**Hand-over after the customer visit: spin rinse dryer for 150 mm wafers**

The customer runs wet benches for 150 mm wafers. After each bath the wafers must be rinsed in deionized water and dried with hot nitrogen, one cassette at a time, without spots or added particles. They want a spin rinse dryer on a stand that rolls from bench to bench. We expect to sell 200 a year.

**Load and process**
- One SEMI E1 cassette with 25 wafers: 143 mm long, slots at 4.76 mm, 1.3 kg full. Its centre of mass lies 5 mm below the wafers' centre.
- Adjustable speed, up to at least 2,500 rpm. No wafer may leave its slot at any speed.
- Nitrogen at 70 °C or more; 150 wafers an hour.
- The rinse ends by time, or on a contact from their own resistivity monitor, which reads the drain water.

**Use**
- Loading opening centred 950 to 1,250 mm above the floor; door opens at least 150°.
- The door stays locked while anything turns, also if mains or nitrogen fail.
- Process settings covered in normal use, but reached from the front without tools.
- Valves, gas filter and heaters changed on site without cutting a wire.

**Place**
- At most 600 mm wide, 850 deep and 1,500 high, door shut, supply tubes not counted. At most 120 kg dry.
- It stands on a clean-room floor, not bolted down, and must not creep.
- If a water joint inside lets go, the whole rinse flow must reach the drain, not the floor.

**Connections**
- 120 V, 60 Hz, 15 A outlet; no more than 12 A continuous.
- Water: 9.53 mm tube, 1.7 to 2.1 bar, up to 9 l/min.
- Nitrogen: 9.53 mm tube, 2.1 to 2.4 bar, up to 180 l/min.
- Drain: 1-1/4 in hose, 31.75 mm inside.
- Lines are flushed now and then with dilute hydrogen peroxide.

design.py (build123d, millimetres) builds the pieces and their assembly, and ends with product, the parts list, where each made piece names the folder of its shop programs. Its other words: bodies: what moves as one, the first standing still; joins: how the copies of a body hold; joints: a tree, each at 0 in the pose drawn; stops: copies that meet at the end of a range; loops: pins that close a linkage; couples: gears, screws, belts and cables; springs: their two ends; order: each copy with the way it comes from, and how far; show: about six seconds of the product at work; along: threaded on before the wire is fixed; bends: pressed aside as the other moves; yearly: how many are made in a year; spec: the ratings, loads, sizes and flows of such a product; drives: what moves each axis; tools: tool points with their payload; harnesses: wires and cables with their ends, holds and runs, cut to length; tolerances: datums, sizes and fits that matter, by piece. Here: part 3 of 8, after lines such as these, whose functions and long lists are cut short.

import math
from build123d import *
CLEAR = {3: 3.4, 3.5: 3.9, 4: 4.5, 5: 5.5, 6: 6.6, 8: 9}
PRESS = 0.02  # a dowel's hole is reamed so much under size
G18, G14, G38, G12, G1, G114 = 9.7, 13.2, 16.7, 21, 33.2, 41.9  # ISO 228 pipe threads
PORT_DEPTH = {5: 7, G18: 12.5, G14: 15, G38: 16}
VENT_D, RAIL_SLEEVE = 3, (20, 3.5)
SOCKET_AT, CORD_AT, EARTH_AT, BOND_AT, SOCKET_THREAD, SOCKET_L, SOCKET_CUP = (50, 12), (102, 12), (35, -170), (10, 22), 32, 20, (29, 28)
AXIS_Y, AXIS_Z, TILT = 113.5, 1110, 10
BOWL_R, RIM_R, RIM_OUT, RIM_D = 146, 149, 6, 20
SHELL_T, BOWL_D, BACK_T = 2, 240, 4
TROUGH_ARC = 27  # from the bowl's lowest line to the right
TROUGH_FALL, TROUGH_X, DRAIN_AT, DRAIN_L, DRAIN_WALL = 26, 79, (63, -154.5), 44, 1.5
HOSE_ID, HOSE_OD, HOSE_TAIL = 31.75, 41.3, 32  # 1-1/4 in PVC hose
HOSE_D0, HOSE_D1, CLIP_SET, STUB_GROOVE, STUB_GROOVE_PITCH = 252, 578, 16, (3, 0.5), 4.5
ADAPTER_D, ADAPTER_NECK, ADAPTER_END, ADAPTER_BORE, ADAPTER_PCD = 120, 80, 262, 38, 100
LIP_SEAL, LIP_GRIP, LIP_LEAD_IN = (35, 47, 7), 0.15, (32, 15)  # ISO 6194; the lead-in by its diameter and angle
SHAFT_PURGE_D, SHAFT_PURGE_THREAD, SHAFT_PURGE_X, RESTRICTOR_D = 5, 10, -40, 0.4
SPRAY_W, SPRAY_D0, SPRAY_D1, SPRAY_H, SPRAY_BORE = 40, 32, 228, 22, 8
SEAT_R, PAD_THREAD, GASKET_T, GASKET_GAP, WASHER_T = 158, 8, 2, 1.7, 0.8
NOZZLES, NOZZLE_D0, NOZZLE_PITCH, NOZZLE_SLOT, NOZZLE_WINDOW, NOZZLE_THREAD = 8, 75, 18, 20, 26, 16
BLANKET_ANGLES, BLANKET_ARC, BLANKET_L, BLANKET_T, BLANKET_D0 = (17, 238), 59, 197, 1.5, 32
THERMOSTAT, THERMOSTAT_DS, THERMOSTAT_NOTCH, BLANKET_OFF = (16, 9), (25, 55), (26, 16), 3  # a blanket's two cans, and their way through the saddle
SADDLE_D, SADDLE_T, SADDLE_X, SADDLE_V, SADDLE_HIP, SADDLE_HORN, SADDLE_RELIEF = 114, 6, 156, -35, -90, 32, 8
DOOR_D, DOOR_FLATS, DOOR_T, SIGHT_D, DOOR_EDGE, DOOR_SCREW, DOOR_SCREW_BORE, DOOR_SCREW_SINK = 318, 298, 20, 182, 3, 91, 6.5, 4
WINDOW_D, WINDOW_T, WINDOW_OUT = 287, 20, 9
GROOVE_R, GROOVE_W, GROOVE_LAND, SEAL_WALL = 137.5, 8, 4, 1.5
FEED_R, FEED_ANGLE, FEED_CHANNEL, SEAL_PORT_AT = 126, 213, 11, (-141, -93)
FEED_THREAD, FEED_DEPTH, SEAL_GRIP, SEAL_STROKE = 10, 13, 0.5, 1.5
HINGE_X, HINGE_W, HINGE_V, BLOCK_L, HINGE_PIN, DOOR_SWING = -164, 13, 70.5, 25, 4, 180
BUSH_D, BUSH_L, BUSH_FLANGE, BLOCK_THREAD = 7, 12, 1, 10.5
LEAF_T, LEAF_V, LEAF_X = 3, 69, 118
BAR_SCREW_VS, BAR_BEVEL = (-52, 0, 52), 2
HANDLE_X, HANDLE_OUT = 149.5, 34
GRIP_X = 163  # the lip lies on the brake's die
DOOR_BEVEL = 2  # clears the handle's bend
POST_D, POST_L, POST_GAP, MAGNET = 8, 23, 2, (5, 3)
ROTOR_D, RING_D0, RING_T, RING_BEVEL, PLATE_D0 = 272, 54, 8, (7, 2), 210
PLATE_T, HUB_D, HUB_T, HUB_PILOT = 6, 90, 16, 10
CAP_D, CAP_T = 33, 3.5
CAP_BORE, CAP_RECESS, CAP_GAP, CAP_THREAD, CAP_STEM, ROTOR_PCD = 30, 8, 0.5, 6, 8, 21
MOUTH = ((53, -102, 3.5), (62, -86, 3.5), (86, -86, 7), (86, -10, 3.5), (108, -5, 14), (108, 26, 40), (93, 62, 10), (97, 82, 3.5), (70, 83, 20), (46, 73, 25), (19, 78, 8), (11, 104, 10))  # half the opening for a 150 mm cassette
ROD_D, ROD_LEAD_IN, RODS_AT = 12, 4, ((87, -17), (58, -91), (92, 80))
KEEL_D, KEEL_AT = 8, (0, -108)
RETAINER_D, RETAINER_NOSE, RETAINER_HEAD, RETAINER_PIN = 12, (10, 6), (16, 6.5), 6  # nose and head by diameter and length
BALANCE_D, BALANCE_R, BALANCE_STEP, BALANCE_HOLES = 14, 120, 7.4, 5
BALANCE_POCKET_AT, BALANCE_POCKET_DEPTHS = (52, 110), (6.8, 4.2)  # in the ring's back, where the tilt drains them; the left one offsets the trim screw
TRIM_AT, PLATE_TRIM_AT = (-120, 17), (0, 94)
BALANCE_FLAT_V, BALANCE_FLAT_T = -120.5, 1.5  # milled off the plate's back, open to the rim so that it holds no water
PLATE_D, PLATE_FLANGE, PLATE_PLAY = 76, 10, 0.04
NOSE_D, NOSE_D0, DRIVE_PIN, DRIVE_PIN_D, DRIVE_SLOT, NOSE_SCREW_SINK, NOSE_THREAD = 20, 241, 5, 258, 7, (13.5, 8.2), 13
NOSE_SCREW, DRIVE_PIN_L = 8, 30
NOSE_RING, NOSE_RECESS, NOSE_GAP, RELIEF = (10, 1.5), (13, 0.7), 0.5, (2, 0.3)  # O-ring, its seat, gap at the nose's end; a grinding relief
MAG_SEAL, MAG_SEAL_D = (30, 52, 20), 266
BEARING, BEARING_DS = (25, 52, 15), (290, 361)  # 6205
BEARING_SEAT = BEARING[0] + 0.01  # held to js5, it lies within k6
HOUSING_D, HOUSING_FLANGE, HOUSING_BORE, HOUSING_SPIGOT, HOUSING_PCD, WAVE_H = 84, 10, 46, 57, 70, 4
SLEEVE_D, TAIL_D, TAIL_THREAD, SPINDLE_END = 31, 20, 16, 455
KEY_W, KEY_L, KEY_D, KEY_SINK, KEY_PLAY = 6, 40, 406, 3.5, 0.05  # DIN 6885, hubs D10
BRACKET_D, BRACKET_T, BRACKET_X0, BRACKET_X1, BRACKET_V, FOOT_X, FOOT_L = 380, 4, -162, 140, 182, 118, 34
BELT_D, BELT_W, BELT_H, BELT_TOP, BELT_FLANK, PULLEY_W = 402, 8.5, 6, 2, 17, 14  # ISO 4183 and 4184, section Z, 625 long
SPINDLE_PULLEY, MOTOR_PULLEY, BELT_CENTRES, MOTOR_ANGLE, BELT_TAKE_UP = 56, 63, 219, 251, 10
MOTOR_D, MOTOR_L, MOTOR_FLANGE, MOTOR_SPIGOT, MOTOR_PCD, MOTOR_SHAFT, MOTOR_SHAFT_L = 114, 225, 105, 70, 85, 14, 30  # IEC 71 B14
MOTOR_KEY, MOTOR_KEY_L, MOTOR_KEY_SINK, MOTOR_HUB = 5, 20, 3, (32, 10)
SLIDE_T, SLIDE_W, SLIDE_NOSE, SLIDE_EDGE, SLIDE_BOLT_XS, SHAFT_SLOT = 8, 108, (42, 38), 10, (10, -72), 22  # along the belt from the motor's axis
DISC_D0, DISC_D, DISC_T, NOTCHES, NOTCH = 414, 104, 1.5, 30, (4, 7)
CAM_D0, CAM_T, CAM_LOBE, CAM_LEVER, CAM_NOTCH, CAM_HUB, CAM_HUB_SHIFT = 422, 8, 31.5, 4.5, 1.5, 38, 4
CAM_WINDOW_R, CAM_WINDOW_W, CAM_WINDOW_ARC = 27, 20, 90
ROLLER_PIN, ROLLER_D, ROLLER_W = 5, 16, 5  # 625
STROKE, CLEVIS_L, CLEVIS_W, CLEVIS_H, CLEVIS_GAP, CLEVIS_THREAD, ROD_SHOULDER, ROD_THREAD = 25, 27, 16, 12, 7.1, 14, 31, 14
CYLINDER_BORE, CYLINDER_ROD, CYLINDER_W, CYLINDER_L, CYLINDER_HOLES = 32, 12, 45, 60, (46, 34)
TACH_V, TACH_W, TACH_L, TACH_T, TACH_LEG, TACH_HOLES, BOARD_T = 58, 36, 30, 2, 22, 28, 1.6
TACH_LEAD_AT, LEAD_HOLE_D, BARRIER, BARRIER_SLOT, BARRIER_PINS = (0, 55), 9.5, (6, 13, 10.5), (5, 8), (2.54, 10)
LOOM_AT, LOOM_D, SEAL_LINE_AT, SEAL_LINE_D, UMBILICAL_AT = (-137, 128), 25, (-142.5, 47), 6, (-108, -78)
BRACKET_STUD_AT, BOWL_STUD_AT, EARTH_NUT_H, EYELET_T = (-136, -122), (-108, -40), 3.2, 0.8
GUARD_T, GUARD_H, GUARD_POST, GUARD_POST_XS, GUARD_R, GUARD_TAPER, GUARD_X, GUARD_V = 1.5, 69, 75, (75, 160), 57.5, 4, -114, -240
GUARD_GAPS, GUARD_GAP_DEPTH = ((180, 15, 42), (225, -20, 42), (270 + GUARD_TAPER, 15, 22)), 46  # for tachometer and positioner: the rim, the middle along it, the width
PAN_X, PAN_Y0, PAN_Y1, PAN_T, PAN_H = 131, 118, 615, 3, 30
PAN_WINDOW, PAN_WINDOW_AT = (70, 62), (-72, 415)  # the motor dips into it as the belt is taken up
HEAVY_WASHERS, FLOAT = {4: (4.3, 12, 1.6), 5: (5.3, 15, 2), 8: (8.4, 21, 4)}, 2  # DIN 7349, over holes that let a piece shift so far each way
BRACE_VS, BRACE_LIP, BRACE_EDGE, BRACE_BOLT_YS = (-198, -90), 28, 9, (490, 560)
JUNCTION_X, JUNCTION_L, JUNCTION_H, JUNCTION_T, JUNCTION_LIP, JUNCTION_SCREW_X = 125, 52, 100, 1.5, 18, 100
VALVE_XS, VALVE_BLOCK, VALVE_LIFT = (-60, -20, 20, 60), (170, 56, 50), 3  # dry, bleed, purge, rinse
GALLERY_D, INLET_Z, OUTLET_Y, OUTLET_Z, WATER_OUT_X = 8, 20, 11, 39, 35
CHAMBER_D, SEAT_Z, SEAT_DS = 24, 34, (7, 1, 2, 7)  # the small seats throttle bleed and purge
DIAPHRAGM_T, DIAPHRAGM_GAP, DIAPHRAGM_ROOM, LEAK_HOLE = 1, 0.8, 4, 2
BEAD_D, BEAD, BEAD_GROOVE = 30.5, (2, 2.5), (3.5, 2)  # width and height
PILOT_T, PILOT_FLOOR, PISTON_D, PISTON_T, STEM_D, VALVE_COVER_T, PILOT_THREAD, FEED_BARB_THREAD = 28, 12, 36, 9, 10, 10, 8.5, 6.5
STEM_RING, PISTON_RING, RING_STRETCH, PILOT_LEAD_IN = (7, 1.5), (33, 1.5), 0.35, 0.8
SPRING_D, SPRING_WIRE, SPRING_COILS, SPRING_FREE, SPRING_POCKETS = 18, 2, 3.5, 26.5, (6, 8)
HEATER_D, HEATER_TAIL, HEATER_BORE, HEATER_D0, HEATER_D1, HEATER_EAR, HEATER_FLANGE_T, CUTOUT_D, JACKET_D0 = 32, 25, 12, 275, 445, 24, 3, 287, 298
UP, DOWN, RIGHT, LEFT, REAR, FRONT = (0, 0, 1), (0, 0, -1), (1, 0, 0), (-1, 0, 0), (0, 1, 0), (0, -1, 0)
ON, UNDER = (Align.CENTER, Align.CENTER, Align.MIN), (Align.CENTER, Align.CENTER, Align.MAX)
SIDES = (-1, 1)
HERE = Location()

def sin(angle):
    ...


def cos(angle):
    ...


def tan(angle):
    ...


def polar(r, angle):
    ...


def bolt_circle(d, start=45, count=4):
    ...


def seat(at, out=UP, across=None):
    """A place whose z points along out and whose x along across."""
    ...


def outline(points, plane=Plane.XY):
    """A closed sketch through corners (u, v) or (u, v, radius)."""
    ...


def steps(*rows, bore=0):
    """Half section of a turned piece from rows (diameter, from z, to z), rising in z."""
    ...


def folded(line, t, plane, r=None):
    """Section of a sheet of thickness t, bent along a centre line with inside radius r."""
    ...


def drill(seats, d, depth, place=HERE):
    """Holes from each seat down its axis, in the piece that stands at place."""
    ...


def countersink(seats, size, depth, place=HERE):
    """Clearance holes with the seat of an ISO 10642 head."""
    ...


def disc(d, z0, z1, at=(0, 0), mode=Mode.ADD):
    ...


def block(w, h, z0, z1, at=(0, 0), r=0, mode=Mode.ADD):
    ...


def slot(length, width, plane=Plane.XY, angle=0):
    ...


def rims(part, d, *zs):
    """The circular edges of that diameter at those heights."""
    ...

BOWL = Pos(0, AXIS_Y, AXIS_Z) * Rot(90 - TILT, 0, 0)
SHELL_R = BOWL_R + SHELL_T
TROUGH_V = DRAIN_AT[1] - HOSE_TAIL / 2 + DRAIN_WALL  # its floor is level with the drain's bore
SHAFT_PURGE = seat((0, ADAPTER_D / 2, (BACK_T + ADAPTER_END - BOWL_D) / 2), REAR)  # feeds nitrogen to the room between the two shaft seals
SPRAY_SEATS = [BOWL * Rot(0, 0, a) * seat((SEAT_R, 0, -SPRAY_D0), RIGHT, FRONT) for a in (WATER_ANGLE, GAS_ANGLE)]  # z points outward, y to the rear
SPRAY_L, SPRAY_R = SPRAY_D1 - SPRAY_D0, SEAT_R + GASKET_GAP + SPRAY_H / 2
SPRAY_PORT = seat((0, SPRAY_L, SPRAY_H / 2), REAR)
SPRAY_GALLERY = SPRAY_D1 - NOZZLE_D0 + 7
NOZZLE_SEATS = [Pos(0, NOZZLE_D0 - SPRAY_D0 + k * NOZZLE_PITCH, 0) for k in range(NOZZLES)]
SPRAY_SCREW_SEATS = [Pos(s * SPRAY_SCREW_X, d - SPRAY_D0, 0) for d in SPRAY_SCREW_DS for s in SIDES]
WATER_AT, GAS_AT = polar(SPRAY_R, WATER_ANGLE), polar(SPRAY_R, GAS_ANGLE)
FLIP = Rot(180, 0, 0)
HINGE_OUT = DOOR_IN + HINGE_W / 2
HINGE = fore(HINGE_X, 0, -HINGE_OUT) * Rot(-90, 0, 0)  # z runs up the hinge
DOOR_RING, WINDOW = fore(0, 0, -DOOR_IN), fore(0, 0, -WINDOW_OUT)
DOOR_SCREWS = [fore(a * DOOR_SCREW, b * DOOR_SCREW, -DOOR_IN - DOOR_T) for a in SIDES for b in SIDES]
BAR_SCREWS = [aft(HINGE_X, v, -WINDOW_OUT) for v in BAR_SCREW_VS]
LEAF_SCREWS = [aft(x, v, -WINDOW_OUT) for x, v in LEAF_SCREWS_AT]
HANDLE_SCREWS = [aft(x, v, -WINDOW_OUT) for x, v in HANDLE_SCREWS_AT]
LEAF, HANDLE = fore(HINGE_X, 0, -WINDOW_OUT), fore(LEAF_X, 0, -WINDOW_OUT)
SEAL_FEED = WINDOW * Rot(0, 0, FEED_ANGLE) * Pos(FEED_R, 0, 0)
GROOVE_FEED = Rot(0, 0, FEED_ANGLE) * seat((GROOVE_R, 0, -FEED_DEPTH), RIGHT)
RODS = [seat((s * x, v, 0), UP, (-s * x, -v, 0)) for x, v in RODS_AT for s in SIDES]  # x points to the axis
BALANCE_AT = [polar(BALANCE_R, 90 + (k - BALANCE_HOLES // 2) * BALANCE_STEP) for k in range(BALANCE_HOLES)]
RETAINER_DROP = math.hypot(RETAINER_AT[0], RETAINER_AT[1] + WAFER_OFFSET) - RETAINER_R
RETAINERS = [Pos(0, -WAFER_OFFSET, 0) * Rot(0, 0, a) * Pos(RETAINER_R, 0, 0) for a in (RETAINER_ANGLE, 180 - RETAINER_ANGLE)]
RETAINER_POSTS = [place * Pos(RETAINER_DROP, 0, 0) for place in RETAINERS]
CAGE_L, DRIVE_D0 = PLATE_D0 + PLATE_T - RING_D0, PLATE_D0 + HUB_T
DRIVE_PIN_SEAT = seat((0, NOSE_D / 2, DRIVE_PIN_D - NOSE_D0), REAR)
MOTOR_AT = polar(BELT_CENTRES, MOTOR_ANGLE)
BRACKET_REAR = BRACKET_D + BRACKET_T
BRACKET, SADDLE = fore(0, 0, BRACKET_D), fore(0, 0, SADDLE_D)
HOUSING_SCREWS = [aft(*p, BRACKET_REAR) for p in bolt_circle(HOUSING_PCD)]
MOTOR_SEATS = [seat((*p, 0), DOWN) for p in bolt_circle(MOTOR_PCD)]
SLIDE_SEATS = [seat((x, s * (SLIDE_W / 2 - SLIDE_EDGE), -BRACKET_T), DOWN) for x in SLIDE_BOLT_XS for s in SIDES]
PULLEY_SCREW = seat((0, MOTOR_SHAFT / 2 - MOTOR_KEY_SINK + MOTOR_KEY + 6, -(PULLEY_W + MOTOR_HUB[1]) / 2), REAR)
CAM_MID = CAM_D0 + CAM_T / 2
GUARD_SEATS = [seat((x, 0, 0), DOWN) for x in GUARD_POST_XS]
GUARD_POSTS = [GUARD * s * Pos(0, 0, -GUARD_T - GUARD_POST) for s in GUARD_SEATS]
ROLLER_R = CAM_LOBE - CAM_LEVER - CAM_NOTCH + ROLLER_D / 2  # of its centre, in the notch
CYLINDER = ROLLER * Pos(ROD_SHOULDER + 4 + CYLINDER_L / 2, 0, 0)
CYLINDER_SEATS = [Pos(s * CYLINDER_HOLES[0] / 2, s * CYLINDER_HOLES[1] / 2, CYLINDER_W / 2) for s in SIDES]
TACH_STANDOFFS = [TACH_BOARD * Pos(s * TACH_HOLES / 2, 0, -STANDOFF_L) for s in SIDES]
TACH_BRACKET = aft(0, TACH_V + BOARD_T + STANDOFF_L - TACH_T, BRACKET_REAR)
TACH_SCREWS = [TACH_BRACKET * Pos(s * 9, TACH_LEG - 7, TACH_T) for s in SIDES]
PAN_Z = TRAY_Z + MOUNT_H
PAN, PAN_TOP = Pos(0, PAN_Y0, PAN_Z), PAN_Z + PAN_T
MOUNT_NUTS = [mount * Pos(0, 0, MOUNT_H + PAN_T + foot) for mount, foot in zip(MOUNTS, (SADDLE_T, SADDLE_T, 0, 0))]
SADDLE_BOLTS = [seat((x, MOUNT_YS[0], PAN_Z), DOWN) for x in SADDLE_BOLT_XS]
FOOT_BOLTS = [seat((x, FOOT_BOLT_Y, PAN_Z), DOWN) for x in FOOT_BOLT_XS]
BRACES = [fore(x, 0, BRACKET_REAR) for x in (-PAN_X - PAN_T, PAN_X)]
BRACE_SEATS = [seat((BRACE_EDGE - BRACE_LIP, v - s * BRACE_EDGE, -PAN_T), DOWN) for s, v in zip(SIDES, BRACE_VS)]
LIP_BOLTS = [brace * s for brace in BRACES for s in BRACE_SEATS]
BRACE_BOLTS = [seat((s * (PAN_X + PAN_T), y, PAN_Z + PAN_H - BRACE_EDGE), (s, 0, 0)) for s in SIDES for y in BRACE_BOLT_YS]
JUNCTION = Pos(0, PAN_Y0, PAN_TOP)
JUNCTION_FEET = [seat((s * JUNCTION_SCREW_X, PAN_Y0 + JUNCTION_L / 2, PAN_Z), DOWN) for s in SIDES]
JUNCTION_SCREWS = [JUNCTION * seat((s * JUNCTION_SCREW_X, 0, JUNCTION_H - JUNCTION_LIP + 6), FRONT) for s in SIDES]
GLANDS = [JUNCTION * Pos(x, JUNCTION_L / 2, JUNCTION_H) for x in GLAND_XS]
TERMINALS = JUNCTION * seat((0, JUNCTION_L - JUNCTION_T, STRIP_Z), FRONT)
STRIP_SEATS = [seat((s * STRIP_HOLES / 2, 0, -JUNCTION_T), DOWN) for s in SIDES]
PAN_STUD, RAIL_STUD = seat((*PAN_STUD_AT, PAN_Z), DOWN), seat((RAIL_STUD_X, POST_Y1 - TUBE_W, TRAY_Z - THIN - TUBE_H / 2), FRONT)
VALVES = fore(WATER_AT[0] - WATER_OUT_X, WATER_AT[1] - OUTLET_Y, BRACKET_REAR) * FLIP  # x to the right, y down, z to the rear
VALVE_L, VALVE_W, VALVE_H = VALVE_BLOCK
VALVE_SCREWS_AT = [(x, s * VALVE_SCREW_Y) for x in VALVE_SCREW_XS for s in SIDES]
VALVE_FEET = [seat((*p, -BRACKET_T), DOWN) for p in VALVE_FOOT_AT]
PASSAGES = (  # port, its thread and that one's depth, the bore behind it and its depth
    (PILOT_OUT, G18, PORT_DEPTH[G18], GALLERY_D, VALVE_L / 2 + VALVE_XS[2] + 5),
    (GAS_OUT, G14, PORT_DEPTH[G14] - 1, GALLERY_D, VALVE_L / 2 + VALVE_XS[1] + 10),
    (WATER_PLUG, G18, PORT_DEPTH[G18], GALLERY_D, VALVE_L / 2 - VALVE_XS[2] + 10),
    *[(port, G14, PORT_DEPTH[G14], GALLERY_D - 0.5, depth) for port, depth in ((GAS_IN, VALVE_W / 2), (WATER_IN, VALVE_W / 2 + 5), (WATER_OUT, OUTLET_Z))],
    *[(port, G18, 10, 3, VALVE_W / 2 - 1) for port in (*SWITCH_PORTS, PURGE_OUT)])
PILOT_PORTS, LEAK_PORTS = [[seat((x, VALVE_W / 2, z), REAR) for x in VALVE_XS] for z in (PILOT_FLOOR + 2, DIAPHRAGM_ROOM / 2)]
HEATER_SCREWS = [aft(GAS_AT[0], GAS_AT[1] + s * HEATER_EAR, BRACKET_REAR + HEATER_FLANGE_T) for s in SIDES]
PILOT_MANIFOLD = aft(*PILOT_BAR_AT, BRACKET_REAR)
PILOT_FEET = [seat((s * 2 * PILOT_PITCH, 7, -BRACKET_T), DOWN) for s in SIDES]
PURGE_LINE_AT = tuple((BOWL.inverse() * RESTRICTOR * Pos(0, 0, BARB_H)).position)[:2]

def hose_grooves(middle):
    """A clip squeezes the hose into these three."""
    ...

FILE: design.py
def nozzle_slot(wide, pad=HERE):
    """One opening along a row of nozzles, which the rotor's wind sweeps and the tilt drains."""
    span = (NOZZLES - 1) * NOZZLE_PITCH
    return slot(span + wide, wide, Plane(pad * NOZZLE_SEATS[0] * Pos(0, span / 2, 0)), 90)


def make_bowl_shell():
    """The edge over the trough skims off the water that the rotor drives round. The pads are welded from inside too, round their windows."""
    with BuildPart() as p:
        revolve(outline([(BOWL_R, -BOWL_D), (SHELL_R, -BOWL_D), (SHELL_R, -RIM_D), (BOWL_R, -RIM_D)], Plane.XZ.rotated((0, 0, TROUGH_ARC - 90))), Axis.Z, 360 - TROUGH_ARC)
        for pad in SPRAY_SEATS:
            extrude(nozzle_slot(NOZZLE_WINDOW, BOWL.inverse() * pad), amount=BOWL_R - SEAT_R - 1, mode=Mode.SUBTRACT)
    return p.part


def trough_line(out):
    """Start, knee and corner of a line that runs so far outside the trough's wetted face."""
    x, v, low = (SHELL_T - out) * sin(TROUGH_FALL), (SHELL_T - out) * cos(TROUGH_FALL) - SHELL_R, TROUGH_V - out
    return [(x, v), (x + (v - low) / tan(TROUGH_FALL), low), (TROUGH_X + out, low)]


def trough_patch(out):
    """Covers the trough's section, and reaches into the bowl's."""
    start, knee, corner = trough_line(out)
    return outline([(start[0], -BOWL_R / 2), start, (*knee, out + SHELL_T), (*corner, out + SHELL_T), (corner[0], -BOWL_R / 2)])


def make_trough():
    """Its floor falls from the bowl's lowest line to the drain."""
    line = trough_line(SHELL_T / 2)
    with BuildPart() as p:
        extrude(folded([*line, (line[-1][0], -math.sqrt(SHELL_R**2 - TROUGH_X**2))], SHELL_T, Plane.XY.offset(-BOWL_D)), amount=BOWL_D - RIM_D)
    return p.part


def make_trough_end():
    with BuildPart() as p:
        extrude(trough_patch(3 * SHELL_T), amount=SHELL_T)
        disc(2 * RIM_R, 0, SHELL_T, mode=Mode.SUBTRACT)
    return p.part


def make_bowl_back():
    with BuildPart() as p:
        disc(2 * SHELL_R, -BACK_T, 0)
        extrude(trough_patch(3 * SHELL_T), amount=-BACK_T)
        drill([HERE], ADAPTER_NECK + 0.2, BACK_T)
        drill([Pos(DRAIN_AT)], HOSE_TAIL + 0.2, BACK_T)
    return p.part


def make_drain_stub():
    with BuildPart() as p:
        revolve(steps((HOSE_TAIL, 0, DRAIN_L), bore=HOSE_TAIL - 2 * DRAIN_WALL), Axis.Z)
        chamfer(rims(p, HOSE_TAIL, DRAIN_L), 0.8)
        hose_grooves(HOSE_D0 + CLIP_SET - BOWL_D)
    return p.part


def make_seal_adapter():
    face, spigot = ADAPTER_END - BOWL_D, BEARING[1] - 0.05
    with BuildPart() as p:
        revolve(steps((ADAPTER_NECK, 0, BACK_T), (ADAPTER_D, BACK_T, face), (spigot, face, MAG_SEAL_D - BOWL_D), bore=ADAPTER_BORE), Axis.Z)
        disc(LIP_SEAL[1], 0, LIP_SEAL[2], mode=Mode.SUBTRACT)
        chamfer(rims(p, LIP_SEAL[1], 0) + rims(p, spigot, MAG_SEAL_D - BOWL_D) + rims(p, ADAPTER_D, face), 0.8)
        drill([Pos(*at, face) for at in bolt_circle(ADAPTER_PCD)], 6, 14)
        drill([SHAFT_PURGE], SHAFT_PURGE_D, ADAPTER_D / 2)
        drill([SHAFT_PURGE], G18, SHAFT_PURGE_THREAD)
    return p.part


def make_manifold_pad():
    with BuildPart() as p:
        block(SPRAY_W, SPRAY_L, BOWL_R - SEAT_R, 0, (0, SPRAY_L / 2))
        drill([seat((0, 0, -SEAT_R), FRONT)], 2 * SHELL_R, SPRAY_L)
        extrude(nozzle_slot(NOZZLE_SLOT), amount=BOWL_R - SEAT_R, mode=Mode.SUBTRACT)
        drill(SPRAY_SCREW_SEATS, 4, PAD_THREAD)
    return p.part


def make_manifold_gasket():
    with BuildPart() as p:
        block(SPRAY_W, SPRAY_L, 0, GASKET_T, (0, SPRAY_L / 2), r=2)
        extrude(nozzle_slot(NOZZLE_SLOT), amount=GASKET_T, mode=Mode.SUBTRACT)
        drill([s * FLIP for s in SPRAY_SCREW_SEATS], CLEAR[4], GASKET_T)
    return p.part


def make_spray_manifold():
    with BuildPart() as p:
        block(SPRAY_W, SPRAY_L, 0, SPRAY_H, (0, SPRAY_L / 2))
        drill([SPRAY_PORT], SPRAY_BORE, SPRAY_GALLERY)
        drill([SPRAY_PORT], G14, PORT_DEPTH[G14])
        drill([s * FLIP for s in NOZZLE_SEATS], G18, NOZZLE_THREAD)
        drill([s * FLIP for s in SPRAY_SCREW_SEATS], CLEAR[4], SPRAY_H)
    return p.part


def standing_plate(d, t, r, corners):
    """A plate of thickness t square to the axis at depth d, through the corners, with a foot that is bent back round r to lie on the pan."""
    heel = (PAN_TOP + t / 2 - AXIS_Z + (d + t / 2) * sin(TILT)) / cos(TILT)
    ankle, mid, long = heel + PAN_H + t, -t / 2, FOOT_L + 2 * t
    extrude(outline([(-FOOT_X, ankle), (FOOT_X, ankle), *corners]), amount=-t)
    extrude(folded([(ankle, mid), (heel, mid), (heel + long * sin(TILT), mid - long * cos(TILT))], t, Plane.YZ, r), amount=FOOT_X, both=True)


def make_saddle():
    with BuildPart() as p:
        standing_plate(SADDLE_D, SADDLE_T, 2 * SADDLE_T, [(SADDLE_X, SADDLE_HIP, 20), (SADDLE_X, SADDLE_V, 3), (-SADDLE_X, SADDLE_V, 3), (-SADDLE_X, SADDLE_HIP, 20)])
        with BuildSketch():
            Circle(SHELL_R + SADDLE_RELIEF)
            with Locations((0, SADDLE_V - SADDLE_HORN)):
                Rectangle(4 * SHELL_R, SHELL_R, align=(Align.CENTER, Align.MAX), mode=Mode.INTERSECT)
            Circle(SHELL_R)
            add(trough_patch(SADDLE_RELIEF))
            with PolarLocations(SHELL_R, 1, BLANKET_ANGLES[1]):
                RectangleRounded(2 * THERMOSTAT_NOTCH[1], THERMOSTAT_NOTCH[0], 4)
        extrude(amount=-SADDLE_T, mode=Mode.SUBTRACT)
        drill(MOUNT_NUTS[:2], CLEAR[8], SADDLE_T, SADDLE)
        drill(SADDLE_BOLTS, 6, PAN_T + SADDLE_T, SADDLE)
    return p.part


# ---------------------------------------------------------------- door

def hinge_block(pin):
    block(HINGE_W, HINGE_W, 0, BLOCK_L)
    drill([FLIP], 5, BLOCK_THREAD)
    drill([seat((0, HINGE_W / 2, HINGE_OUT), REAR)], pin, HINGE_W)


def make_upper_hinge_block():
    with BuildPart() as p:
        hinge_block(HINGE_PIN - PRESS)
    return p.part


def make_lower_hinge_block():
    with BuildPart() as p:
        hinge_block(6)
    return p.part


def make_lower_hinge_pin():
    """Its M6 shoulder carries the door and sets its height."""
    with BuildPart() as p:
        revolve(steps((6, -HINGE_W - 7, 0), (HINGE_PIN, 0, BUSH_L - 2)), Axis.Z)
        chamfer(rims(p, HINGE_PIN, BUSH_L - 2) + rims(p, 6, -HINGE_W - 7), 0.7)
        block(1, 6, -HINGE_W - 7, -HINGE_W - 5, mode=Mode.SUBTRACT)
    return p.part


def make_hinge_bar():
    with BuildPart() as p:
        Box(HINGE_W, HINGE_W, 2 * LEAF_V)
        chamfer(p.edges().filter_by(Axis.Z).group_by(Axis.Y)[0], BAR_BEVEL)
        drill([Pos(0, 0, LEAF_V), FLIP * Pos(0, 0, LEAF_V)], BUSH_D, BUSH_L)
        drill(BAR_SCREWS, 4, 12.5, HINGE)
    return p.part


def make_hinge_bush():
    with BuildPart() as p:
        revolve(steps((BUSH_D + 0.05, BUSH_FLANGE - BUSH_L, 0), (BUSH_D + 3, 0, BUSH_FLANGE), bore=HINGE_PIN + 0.1), Axis.Z)
        chamfer(rims(p, BUSH_D + 0.05, BUSH_FLANGE - BUSH_L), 0.4)
    return p.part


def make_hinge_leaf():
    wide = HINGE_W / 2 - HINGE_X - LEAF_X
    with BuildPart() as p:
        block(wide, 2 * LEAF_V, 0, LEAF_T, ((wide - HINGE_W) / 2, 0), r=1)
        countersink(BAR_SCREWS + LEAF_SCREWS, 4, LEAF_T, LEAF)
    return p.part


def make_door_handle():
    web, lip, top = HANDLE_X - LEAF_X + LEAF_T / 2, GRIP_X - LEAF_X, HANDLE_OUT - WINDOW_OUT - LEAF_T / 2
    with BuildPart() as p:
        extrude(folded([(0, LEAF_T / 2), (web, LEAF_T / 2), (web, top), (lip, top)], LEAF_T, Plane.XZ), amount=LEAF_V, both=True)
        countersink(HANDLE_SCREWS, 4, LEAF_T, HANDLE)
    return p.part


def make_magnet_post():
    with BuildPart() as p:
        disc(POST_D, 0, POST_L)
        chamfer(rims(p, POST_D, 0, POST_L), 0.3)
        drill([FLIP], MAGNET[0] + 0.1, MAGNET[1] + 0.5)
    return p.part


def feed_channel():  # for the seal's elbow and tube
    return slot(40 + FEED_CHANNEL, FEED_CHANNEL, Plane((*polar(FEED_R + 20, FEED_ANGLE), 0)), FEED_ANGLE)

def make_door_ring():
    with BuildPart() as p:
        with BuildSketch() as sketch:
            Circle(DOOR_D / 2)
            Rectangle(DOOR_FLATS, DOOR_D + 2, mode=Mode.INTERSECT)
            fillet(sketch.vertices(), 60)
            Circle(SIGHT_D / 2, mode=Mode.SUBTRACT)
        extrude(amount=DOOR_T)
        fillet(p.faces().sort_by(Axis.Z)[-1].outer_wire().edges(), DOOR_EDGE)
        split(bisect_by=Plane((DOOR_FLATS / 2, 0, DOOR_BEVEL), z_dir=(-1, 0, 1)))
        drill(DOOR_SCREWS, CLEAR[3], DOOR_T, DOOR_RING)
        drill(DOOR_SCREWS, DOOR_SCREW_BORE, DOOR_SCREW_SINK, DOOR_RING)
        drill(LEAF_SCREWS + HANDLE_SCREWS, 4, 19, DOOR_RING)
        extrude(feed_channel(), amount=FEED_CHANNEL - LEAF_T, mode=Mode.SUBTRACT)
    return p.part


def make_window():
    low, high, r = GROOVE_LAND - WINDOW_T, GROOVE_LAND + GROOVE_W - WINDOW_T, WINDOW_D / 2
    with BuildPart() as p:
        revolve(outline([(0, -WINDOW_T), (r - 1.5, -WINDOW_T), (r, 1.5 - WINDOW_T), (r, low), (GROOVE_R, low), (GROOVE_R, high), (r, high), (r, 0), (0, 0)], Plane.XZ), Axis.Z)
        drill(DOOR_SCREWS, 3, 37, WINDOW)
        drill([SEAL_FEED], 5, FEED_DEPTH + 2, WINDOW)
        drill([GROOVE_FEED], 2, GROOVE_R - FEED_R)
    return p.part


def seal_section():
    """A channel that is open toward the groove's floor and spreads its lips against the flanks: nitrogen behind it lays its crown on the bowl's rim.
    Vented, as drawn, it shrinks back and lets the door swing."""
    w, lip, crown = GROOVE_W / 2 - SEAL_GRIP / 2, GROOVE_W / 2 + SEAL_GRIP, BOWL_R - SEAL_STROKE
    half = [(crown, w, 2.5), (GROOVE_R, lip), (GROOVE_R, lip - SEAL_WALL), (crown - SEAL_WALL, w - SEAL_WALL, 1)]
    return outline(half + [(r, -z, *rest) for r, z, *rest in half[::-1]], Plane.XZ)


def make_door_seal():
    with BuildPart() as p:
        revolve(seal_section(), Axis.Z)
    return p.part


# ---------------------------------------------------------------- rotor

def rotor_mouth():
    return outline([*MOUTH, *[(-x, v, radius) for x, v, radius in MOUTH[::-1]]])


def make_rotor_ring():
    r = ROTOR_D / 2
    with BuildPart() as p:
        revolve(outline([(0, -RING_T), (r, -RING_T), (r, -RING_BEVEL[1]), (r - RING_BEVEL[0], 0), (0, 0)], Plane.XZ), Axis.Z)
        extrude(rotor_mouth(), amount=-RING_T, mode=Mode.SUBTRACT)
        drill(RODS + RETAINER_POSTS, ROD_D, RING_T)
        drill([Pos(KEEL_AT)], KEEL_D, RING_T)
        drill([Pos(at) for at in BALANCE_AT], BALANCE_D, RING_T)
        for s, depth in zip(SIDES, BALANCE_POCKET_DEPTHS):
            drill([seat((s * BALANCE_POCKET_AT[0], BALANCE_POCKET_AT[1], -RING_T), DOWN)], BALANCE_D, depth)
        drill([Pos(TRIM_AT)], 5, RING_T)
    return p.part


def make_rotor_plate():
    with BuildPart() as p:
        revolve(steps((HUB_D, -HUB_T - HUB_PILOT, -PLATE_T), (ROTOR_D, -PLATE_T, 0)), Axis.Z)
        disc(PLATE_D, -HUB_T - HUB_PILOT, -HUB_T, mode=Mode.SUBTRACT)
        chamfer(rims(p, ROTOR_D, 0, -PLATE_T) + rims(p, HUB_D, -HUB_T - HUB_PILOT), 0.5)
        chamfer(rims(p, PLATE_D, -HUB_T - HUB_PILOT), 1)
        fillet(rims(p, HUB_D, -PLATE_T), 5)
        block(ROTOR_D, ROTOR_D, -PLATE_T, BALANCE_FLAT_T - PLATE_T, (0, BALANCE_FLAT_V - ROTOR_D / 2), mode=Mode.SUBTRACT)
        drill([HERE], CAP_BORE, CAP_RECESS)
        drill([HERE], CAP_THREAD, HUB_T)
        drill([Pos(at) for at in bolt_circle(ROTOR_PCD)], CLEAR[5], HUB_T)
        drill([Pos(PLATE_TRIM_AT)], 5, PLATE_T)
        drill(RODS, ROD_D, PLATE_T)
        drill([Pos(KEEL_AT)], KEEL_D, PLATE_T)
        drill(RETAINERS, RETAINER_D, PLATE_T)
    return p.part


def cage_rod(d, length=CAGE_L):
    with BuildPart() as p:
        disc(d, 0, length)
        chamfer(rims(p, d, 0, length), 1)
    return p.part


def make_rotor_rod():
    """Its bevel leads the cassette in."""
    with BuildPart() as p:
        add(cage_rod(ROD_D))
        split(bisect_by=Plane((ROD_D / 2 - ROD_LEAD_IN, 0, CAGE_L), z_dir=(-1, 0, -1)))
    return p.part


def make_keel_rod():
    with BuildPart() as p:
        add(cage_rod(KEEL_D))
    return p.part


def make_wafer_retainer():
    """Welded all round to its post and into the plate, so that nothing rubs and no crevice is left, then coated with fluoropolymer.
    Its nose presses down a wafer that enters high. It catches the wafers at rinsing speed; they can fall by less than their offset, so drying speed seats them again."""
    (tip, long), end = RETAINER_NOSE, CAGE_L - RING_T
    shoulder, pin = end - RETAINER_HEAD[1], RETAINER_PIN - 0.05
    with BuildPart() as p:
        revolve(outline([(0, 0), (RETAINER_D / 2, 0), (RETAINER_D / 2, shoulder - long), (tip / 2, shoulder), (pin / 2, shoulder), (pin / 2, end), (0, end)], Plane.XZ), Axis.Z)
        chamfer(rims(p, RETAINER_D, 0) + rims(p, pin, end), 1)
    return p.part


def make_retainer_post():  # its head, behind the ring, is an arm with an eye
    (head, long), eye = RETAINER_HEAD, RETAINER_NOSE[0]
    flank = math.degrees(math.acos((eye - head) / 2 / RETAINER_DROP))
    half = [polar(head / 2, flank), (eye / 2 * cos(flank) - RETAINER_DROP, eye / 2 * sin(flank))]
    with BuildPart() as p:
        revolve(steps((head, -long, 0), (ROD_D, 0, RING_T)), Axis.Z)
        chamfer(rims(p, ROD_D, RING_T), 1)
        extrude(outline(half + [(x, -y) for x, y in half[::-1]]), amount=-long)
        disc(eye, -long, 0, (-RETAINER_DROP, 0))
        drill([Pos(-RETAINER_DROP, 0)], RETAINER_PIN, long)
    return p.part


def make_hub_cap():
    """Screwed in by hand over the rotor's bolts; the tilt seats the cassette against it, and water spins out through the gap under its head."""
    with BuildPart() as p:
        revolve(steps((CAP_THREAD, -CAP_RECESS - CAP_STEM, -CAP_RECESS - 2), (CAP_THREAD - 1.6, -CAP_RECESS - 2, -CAP_RECESS), (11, -CAP_RECESS, CAP_GAP), (CAP_D, CAP_GAP, CAP_GAP + CAP_T)), Axis.Z)
        chamfer(rims(p, CAP_D, CAP_GAP + CAP_T) + rims(p, CAP_THREAD, -CAP_RECESS - CAP_STEM), 0.7)
    return p.part


# ---------------------------------------------------------------- spindle and drive

def make_drive_plate():
    """The slotted end passes clear through the seal's lip; a cone then opens the lip onto its land."""
    end, (tip, angle) = ADAPTER_END - DRIVE_D0, LIP_LEAD_IN
    pilot, land, cone = (PLATE_D - PLATE_PLAY) / 2, LIP_SEAL[0] / 2, end - DRIVE_SLOT
    neck = [(land, PLATE_FLANGE), (land, cone - (land - tip / 2) / tan(angle)), (tip / 2, cone), (tip / 2, end)]
    with BuildPart() as p:
        revolve(outline([(0, 0), (pilot, 0), (pilot, PLATE_FLANGE), *neck, (0, end)], Plane.XZ), Axis.Z)
        Hole(CLEAR[NOSE_SCREW] / 2)
        disc(NOSE_D, NOSE_D0 - DRIVE_D0 - NOSE_GAP, end, mode=Mode.SUBTRACT)
        chamfer(rims(p, tip, end) + rims(p, NOSE_D, end) + rims(p, 2 * pilot, 0), 0.6)
        drill([FLIP], *NOSE_SCREW_SINK)
        drill([Pos(at) * FLIP for at in bolt_circle(ROTOR_PCD)], 5, 11)
        block(DRIVE_PIN + 0.1, LIP_SEAL[0], end - DRIVE_SLOT, end, mode=Mode.SUBTRACT)
    return p.part


def make_spindle():
    front, rear = BEARING_DS
    z = [d - NOSE_D0 for d in (NOSE_D0, ADAPTER_END, front, front + RELIEF[0], rear + BEARING[2] - 1, CAM_D0 + CAM_T - 2, CAM_D0 + CAM_T + 1, SPINDLE_END)]
    diameters = (NOSE_D - 0.03, MAG_SEAL[0], BEARING[0] - 2 * RELIEF[1], BEARING_SEAT, TAIL_D - 0.03, TAIL_THREAD - 2.4, TAIL_THREAD)
    with BuildPart() as p:
        revolve(steps(*zip(diameters, z, z[1:])), Axis.Z)
        chamfer(rims(p, diameters[0], 0) + rims(p, TAIL_THREAD, z[-1]), 1.2)
        chamfer(rims(p, MAG_SEAL[0], z[1]) + rims(p, BEARING_SEAT, z[4]) + rims(p, diameters[4], z[5]), 0.5)
        drill([FLIP], *NOSE_RECESS)
        drill([FLIP], NOSE_SCREW, NOSE_THREAD)
        drill([DRIVE_PIN_SEAT], DRIVE_PIN - PRESS, NOSE_D)
        extrude(slot(KEY_L, KEY_W, Plane(seat((0, TAIL_D / 2, KEY_D - NOSE_D0), REAR, UP))), amount=-KEY_SINK, mode=Mode.SUBTRACT)
    return p.part


def make_bearing_housing():
    long = BRACKET_D - ADAPTER_END
    end = long + BRACKET_T - 1
    with BuildPart() as p:
        revolve(steps((ADAPTER_D, 0, HOUSING_FLANGE), (HOUSING_D, HOUSING_FLANGE, long), (HOUSING_SPIGOT, long, end), bore=HOUSING_BORE), Axis.Z)
        disc(BEARING[1], 0, BEARING_DS[0] + BEARING[2] - ADAPTER_END, mode=Mode.SUBTRACT)
        disc(BEARING[1], BEARING_DS[1] - WAVE_H - ADAPTER_END, end, mode=Mode.SUBTRACT)
        chamfer(rims(p, BEARING[1], 0, end) + rims(p, ADAPTER_D, 0, HOUSING_FLANGE), 0.8)
        drill([Pos(at) * FLIP for at in bolt_circle(ADAPTER_PCD)], CLEAR[6], HOUSING_FLANGE)
        drill([Pos(*at, long) for at in bolt_circle(HOUSING_PCD)], 6, 17)
    return p.part


def make_bearing_sleeve():
    with BuildPart() as p:
        revolve(steps((SLEEVE_D, 0, BEARING_DS[1] - BEARING_DS[0] - BEARING[2]), bore=BEARING[0] + 0.1), Axis.Z)
        chamfer(p.edges().filter_by(GeomType.CIRCLE), 0.3)
    return p.part


def make_seal_spacer():
    with BuildPart() as p:
        revolve(steps((BEARING[1] - 0.1, 0, BEARING_DS[0] - MAG_SEAL_D - MAG_SEAL[2]), bore=HOUSING_BORE), Axis.Z)
        chamfer(p.edges().filter_by(GeomType.CIRCLE), 0.3)
    return p.part


def belt_section(datum, below, above):
    """Corners (r, z) of a V that is BELT_W wide on the datum diameter."""
    return [(datum / 2 + h, s * (BELT_W / 2 + h * tan(BELT_FLANK))) for h, s in ((-below, -1), (above, -1), (above, 1), (-below, 1))]


def keyway_top(bore, key, sink):
    return bore / 2 + key - sink + 0.3


def keyway(bore, key, sink, z0, z1):
    top = keyway_top(bore, key, sink)
    block(key + KEY_PLAY, top, z0, z1, (0, top / 2), mode=Mode.SUBTRACT)


def make_spindle_pulley():
    z0, z1 = BEARING_DS[1] + BEARING[2] - BELT_D, DISC_D0 - BELT_D
    with BuildPart() as p:
        revolve(steps((SLEEVE_D, z0, -PULLEY_W / 2), (SPINDLE_PULLEY + 2 * BELT_TOP, -PULLEY_W / 2, PULLEY_W / 2), (CAM_HUB, PULLEY_W / 2, z1), bore=TAIL_D), Axis.Z)
        chamfer(rims(p, SPINDLE_PULLEY + 2 * BELT_TOP, -PULLEY_W / 2, PULLEY_W / 2) + rims(p, TAIL_D, z1), 0.5)
        revolve(outline(belt_section(SPINDLE_PULLEY, BELT_H + 1, BELT_TOP + 1), Plane.XZ), Axis.Z, mode=Mode.SUBTRACT)
        keyway(TAIL_D, KEY_W, KEY_SINK, z0, z1)
    return p.part


def make_motor_pulley():
    z0, z1 = -PULLEY_W / 2 - MOTOR_HUB[1], PULLEY_W / 2
    with BuildPart() as p:
        revolve(steps((MOTOR_HUB[0], z0, -z1), (MOTOR_PULLEY + 2 * BELT_TOP, -z1, z1), bore=MOTOR_SHAFT), Axis.Z)
        chamfer(rims(p, MOTOR_PULLEY + 2 * BELT_TOP, -z1, z1) + rims(p, MOTOR_SHAFT, z1) + rims(p, MOTOR_HUB[0], z0), 0.5)
        revolve(outline(belt_section(MOTOR_PULLEY, BELT_H + 1, BELT_TOP + 1), Plane.XZ), Axis.Z, mode=Mode.SUBTRACT)
        keyway(MOTOR_SHAFT, MOTOR_KEY, MOTOR_KEY_SINK, z0, z1)
        drill([PULLEY_SCREW * Pos(0, 0, 2)], 4, 9)
    return p.part


def make_motor_slide():
    """Carries the motor by its spigot, and slides on the bracket to tension the belt. Its bolts stand on both sides of the motor's axis, so that the motor cannot rock on them."""
    shoulder, tail = SLIDE_BOLT_XS[0] + SLIDE_EDGE, SLIDE_BOLT_XS[-1] - SLIDE_EDGE
    half = [(*SLIDE_NOSE, 8), (shoulder, SLIDE_W / 2, 20), (tail, SLIDE_W / 2, 8)]
    with BuildPart() as p:
        extrude(outline(half + [(x, -y, r) for x, y, r in half[::-1]]), amount=SLIDE_T)
        Hole(MOTOR_SPIGOT / 2 + 0.2)
        extrude(slot(2 * BELT_TAKE_UP + 8, 8, Plane((GUARD_POST_XS[1] - BELT_CENTRES, 0, 0))), amount=SLIDE_T, mode=Mode.SUBTRACT)  # clears the guard post's stud
        countersink(MOTOR_SEATS, 6, SLIDE_T)
        drill(SLIDE_SEATS, 6, BRACKET_T + SLIDE_T)
    return p.part


def make_notched_disc():
    with BuildPart() as p:
        with BuildSketch():
            Circle(DISC_D / 2)
            Circle(TAIL_D / 2 + 0.05, mode=Mode.SUBTRACT)
            with PolarLocations(DISC_D / 2, NOTCHES):
                Rectangle(2 * NOTCH[1], NOTCH[0], mode=Mode.SUBTRACT)
        extrude(amount=DISC_T)
        keyway(TAIL_D, KEY_W + 0.2, KEY_SINK, 0, DISC_T)
    return p.part


def make_cam():
    """A heart of four arcs, on which the roller always has a lever toward the notch. The window and the hub's shift balance it."""
    z0, flank = DISC_D0 + DISC_T - CAM_D0, CAM_LOBE + 2 * CAM_LEVER
    with BuildPart() as p:
        with BuildSketch():
            with Locations((-CAM_LEVER, -CAM_LEVER)):
                Circle(flank)
                Rectangle(2 * flank, 2 * flank, align=(Align.MAX, Align.MIN), mode=Mode.INTERSECT)
            with Locations((-CAM_LEVER, CAM_LEVER)):
                Circle(CAM_LOBE)
            split(bisect_by=Plane.ZX)
            mirror(about=Plane.XZ)
            with Locations((ROLLER_R + 0.2, 0)):
                Circle(ROLLER_D / 2 + 0.2, mode=Mode.SUBTRACT)
            with BuildLine(mode=Mode.PRIVATE) as window:
                CenterArc((0, 0), CAM_WINDOW_R, 180 - CAM_WINDOW_ARC / 2, CAM_WINDOW_ARC)
            SlotArc(window.edge(), CAM_WINDOW_W, mode=Mode.SUBTRACT)
        extrude(amount=CAM_T, dir=UP)
        disc(CAM_HUB, z0, 0, (CAM_HUB_SHIFT, 0))
        Hole(TAIL_D / 2)
        keyway(TAIL_D, KEY_W, KEY_SINK, z0, CAM_T)
    return p.part


def make_clevis():
    with BuildPart() as p:
        Cylinder(CLEVIS_H / 2, CLEVIS_W)
        Box(CLEVIS_L, CLEVIS_H, CLEVIS_W, align=(Align.MIN, Align.CENTER, Align.CENTER))
        Box(ROLLER_D + 4, CLEVIS_H, CLEVIS_GAP, mode=Mode.SUBTRACT)
        Hole((ROLLER_PIN - PRESS) / 2)
        drill([seat((CLEVIS_L, 0, 0), RIGHT)], 6, CLEVIS_THREAD)
    return p.part


def make_cylinder_block():
    high = CAM_MID - CYLINDER_W / 2 - BRACKET_REAR
    with BuildPart() as p:
        block(CYLINDER_L, CYLINDER_W, -high, 0, r=2)
        drill(CYLINDER_SEATS, CLEAR[4], CYLINDER_W / 2 + high)
    return p.part


def make_sensor_bracket():
    reach = DISC_D0 + DISC_T / 2 - BRACKET_REAR + 8
    with BuildPart() as p:
        extrude(folded([(TACH_LEG, TACH_T / 2), (TACH_T / 2, TACH_T / 2), (TACH_T / 2, reach)], TACH_T, Plane.YZ), amount=TACH_W / 2 + 2, both=True)
        drill(TACH_SCREWS, CLEAR[4], TACH_T, TACH_BRACKET)
        drill([s * FLIP for s in TACH_STANDOFFS], 4.2, TACH_T, TACH_BRACKET)
    return p.part


def make_tachometer_board():
    with BuildPart() as p:
        block(TACH_W, TACH_L, 0, BOARD_T, r=1)
        drill([Pos(s * TACH_HOLES / 2, 0, BOARD_T) for s in SIDES], 3.2, BOARD_T)
    return p.part


def make_drive_bracket():
    with BuildPart() as p:
        standing_plate(BRACKET_D, BRACKET_T, 1.25 * BRACKET_T, [(BRACKET_X1, MOTOR_AT[1], 20), (BRACKET_X1, BRACKET_V, 8), (BRACKET_X0, BRACKET_V, 8), (BRACKET_X0, MOTOR_AT[1], 20)])
        with BuildSketch(), Locations(Pos(MOTOR_AT) * Rot(0, 0, MOTOR_ANGLE)):  # slots tension the belt
            SlotCenterToCenter(2 * BELT_TAKE_UP, SHAFT_SLOT)
            with Locations(*[(s.position.X, s.position.Y) for s in SLIDE_SEATS]):
                SlotCenterToCenter(2 * BELT_TAKE_UP, CLEAR[6])
        extrude(amount=-BRACKET_T, mode=Mode.SUBTRACT)
        block(2 * (LOOM_AT[0] - BRACKET_X0), 14, -BRACKET_T, 0, (BRACKET_X0, LOOM_AT[1]), mode=Mode.SUBTRACT)  # the loom is laid in from the edge
        for at, d in (((0, 0), HOUSING_SPIGOT + 0.3), (DRAIN_AT, HOSE_OD + 9), (WATER_AT, 28), (GAS_AT, HEATER_D + 6),
                      (LOOM_AT, LOOM_D), (TACH_LEAD_AT, LEAD_HOLE_D), (SEAL_LINE_AT, SEAL_LINE_D), (PURGE_LINE_AT, LEAD_HOLE_D), (UMBILICAL_AT, SOCKET_THREAD + 0.3), (BRACKET_STUD_AT, 4)):
            drill([Pos(at)], d, BRACKET_T)
        drill(HOUSING_SCREWS, CLEAR[6], BRACKET_T, BRACKET)
        drill([VALVES * s for s in VALVE_FEET], 5 + 2 * FLOAT, BRACKET_T, BRACKET)
        drill([PILOT_MANIFOLD * s for s in PILOT_FEET], CLEAR[4], BRACKET_T, BRACKET)
        drill(HEATER_SCREWS + TACH_SCREWS + GUARD_POSTS + [CYLINDER * s for s in CYLINDER_SEATS], 4, 2 * CYLINDER_W, BRACKET)
        drill(FOOT_BOLTS + LIP_BOLTS, CLEAR[6], PAN_T + BRACKET_T, BRACKET)
    return p.part


def make_brace():
    """Ties the drive bracket to the pan's flange."""
    low, high = BRACE_VS
    toe = [(BRACES[0].inverse() * Pos(0, y, PAN_Z + z)).position for y, z in (
        (BRACE_BOLT_YS[1] + BRACE_EDGE, PAN_H), (BRACE_BOLT_YS[1] + BRACE_EDGE, PAN_H - 2 * BRACE_EDGE), (BRACE_BOLT_YS[0] - 2 * BRACE_EDGE, PAN_H - 2 * BRACE_EDGE))]
    with BuildPart() as p:
        extrude(folded([(-BRACE_LIP, -PAN_T / 2), (PAN_T / 2, -PAN_T / 2), (PAN_T / 2, -5 * PAN_T)], PAN_T, Plane.XZ.offset(-high)), amount=high - low)
        extrude(outline([(low, -5 * PAN_T), (high, -5 * PAN_T), *[(q.Y, q.Z, 5) for q in toe]], Plane.YZ), amount=PAN_T)
        drill(BRACE_SEATS, CLEAR[6], PAN_T)
        drill(BRACE_BOLTS[:2], CLEAR[6], PAN_T, BRACES[0])
    return p.part


def make_belt_guard():
    """A hood over belt, disc, cam and nut. Its five rims are cut apart at the corners; pan and brace close its lower end."""
    walls = [(270 - MOTOR_ANGLE, -GUARD_V)] + [(a, GUARD_R - 2 * GUARD_T) for a in (90 - GUARD_TAPER, 135, 180, 225, 270 + GUARD_TAPER)] + [(540 - MOTOR_ANGLE, -GUARD_X)]
    spans = [[(other - reach * cos(b - a)) / sin(b - a) for b, other in (walls[k - 1], walls[(k + 1) % len(walls)])] for k, (a, reach) in enumerate(walls)]
    with BuildPart() as p:
        extrude(outline([tuple((Rot(0, 0, a) * Pos(reach, span[0])).position)[:2] for (a, reach), span in zip(walls, spans)]), amount=GUARD_T)
        for (a, reach), (start, end) in zip(walls[1:-1], spans[1:-1]):
            rim = [(reach - GUARD_T / 2, GUARD_T / 2), (reach + 1.5 * GUARD_T, GUARD_T / 2), (reach + 1.5 * GUARD_T, GUARD_H)]
            extrude(folded(rim, GUARD_T, Plane.XZ.rotated((0, 0, a)).offset(GUARD_T - end)), amount=end - start - 2 * GUARD_T)
        for a, along, wide in GUARD_GAPS:
            with Locations(Rot(0, 0, a) * Pos(GUARD_R, along, GUARD_H)):
                Box(3 * GUARD_T, wide, GUARD_GAP_DEPTH, align=UNDER, mode=Mode.SUBTRACT)
        drill(GUARD_SEATS, CLEAR[4], GUARD_T)
    return p.part


def make_chassis_pan():
    x = PAN_X - PAN_T / 2
    with BuildPart() as p:
        extrude(folded([(-x, PAN_H), (-x, PAN_T / 2), (x, PAN_T / 2), (x, PAN_H)], PAN_T, Plane.XZ), amount=PAN_Y0 - PAN_Y1)
        drill(MOUNT_NUTS, CLEAR[8], PAN_T + SADDLE_T, PAN)
        drill(SADDLE_BOLTS + FOOT_BOLTS, CLEAR[6], PAN_T, PAN)
        drill(BRACE_BOLTS, CLEAR[6], 2 * PAN_T, PAN)
        drill(JUNCTION_FEET, CLEAR[4], PAN_T, PAN)
        drill([PAN_STUD], 4, PAN_T, PAN)
        block(*PAN_WINDOW, 0, PAN_T, (PAN_WINDOW_AT[0], PAN_WINDOW_AT[1] - PAN_Y0), r=8, mode=Mode.SUBTRACT)
    return p.part


def make_junction_box():
    t = JUNCTION_T
    line = [(t, t / 2), (JUNCTION_L - t / 2, t / 2), (JUNCTION_L - t / 2, JUNCTION_H - t / 2), (1.5 * t, JUNCTION_H - t / 2), (1.5 * t, JUNCTION_H - JUNCTION_LIP)]
    with BuildPart() as p:
        extrude(folded(line, t, Plane.YZ), amount=JUNCTION_X - 2 * t, both=True)
        drill(JUNCTION_FEET + JUNCTION_SCREWS, 5.4, PAN_T + t, JUNCTION)  # clinch nuts
        drill(GLANDS, 12.2, t, JUNCTION)
        drill([TERMINALS * s for s in STRIP_SEATS], CLEAR[4], t, JUNCTION)
    return p.part


def make_junction_cover():
    x = JUNCTION_X - JUNCTION_T / 2
    with BuildPart() as p:
        extrude(folded([(-x, JUNCTION_L), (-x, JUNCTION_T / 2), (x, JUNCTION_T / 2), (x, JUNCTION_L)], JUNCTION_T, Plane.XY), amount=JUNCTION_H)
        drill(JUNCTION_SCREWS, CLEAR[4], JUNCTION_T, JUNCTION)
    return p.part


# ---------------------------------------------------------------- valves and gas heater

def make_valve_block():
    """Nitrogen stands under the first three seats, water under the fourth. Two valves open to the heater, two to the water manifold."""
    with BuildPart() as p:
        block(VALVE_L, VALVE_W, 0, VALVE_H)
        for x, d in zip(VALVE_XS, SEAT_DS):
            disc(CHAMBER_D, SEAT_Z, VALVE_H, (x, 0), Mode.SUBTRACT)
            disc(d, INLET_Z, SEAT_Z, (x, 0), Mode.SUBTRACT)
            drill([Pos(x, 0, VALVE_H)], BEAD_D, DIAPHRAGM_GAP)
        with BuildSketch(Plane.XY.offset(VALVE_H)), Locations(*[(x, 0) for x in VALVE_XS]):
            Circle((BEAD_D + BEAD_GROOVE[0]) / 2)
            Circle((BEAD_D - BEAD_GROOVE[0]) / 2, mode=Mode.SUBTRACT)
        extrude(amount=-BEAD_GROOVE[1], mode=Mode.SUBTRACT)
        for port, thread, thread_depth, d, depth in PASSAGES:
            drill([port], d, depth)
            drill([port], thread, thread_depth)
        drill([Pos(*at, VALVE_H) for at in VALVE_SCREWS_AT], 4, 15)
        drill(VALVE_FEET, 5, BRACKET_T + 14)
    return p.part

def make_pilot_block():
    """The room behind each diaphragm is open to the air, so that a leak shows and cannot reach the pilot gas."""
    with BuildPart() as p:
        block(VALVE_L, VALVE_W, 0, PILOT_T)
        with Locations(*[(x, 0, PILOT_T) for x in VALVE_XS]):
            CounterBoreHole(STEM_D / 2, PISTON_D / 2, PILOT_T - PILOT_FLOOR)
        chamfer(rims(p, PISTON_D, PILOT_T) + rims(p, STEM_D, PILOT_FLOOR), PILOT_LEAD_IN)
        drill([Pos(x, 0, 0) * FLIP for x in VALVE_XS], CHAMBER_D, DIAPHRAGM_ROOM)
        drill(PILOT_PORTS, G18, PILOT_THREAD)
        drill(PILOT_PORTS + LEAK_PORTS, LEAK_HOLE, VALVE_W / 2 - STEM_D)
        drill([Pos(*at, PILOT_T) for at in VALVE_SCREWS_AT], CLEAR[4], PILOT_T)
    return p.part


def make_valve_cover():
    with BuildPart() as p:
        block(VALVE_L, VALVE_W, 0, VALVE_COVER_T)
        with Locations(*[Pos(x, 0, 0) * FLIP for x in VALVE_XS]):
            CounterBoreHole(VENT_D / 2, (SPRING_D + 1) / 2, SPRING_POCKETS[1])
        drill([Pos(*at, VALVE_COVER_T) for at in VALVE_SCREWS_AT], CLEAR[4], VALVE_COVER_T)
    return p.part
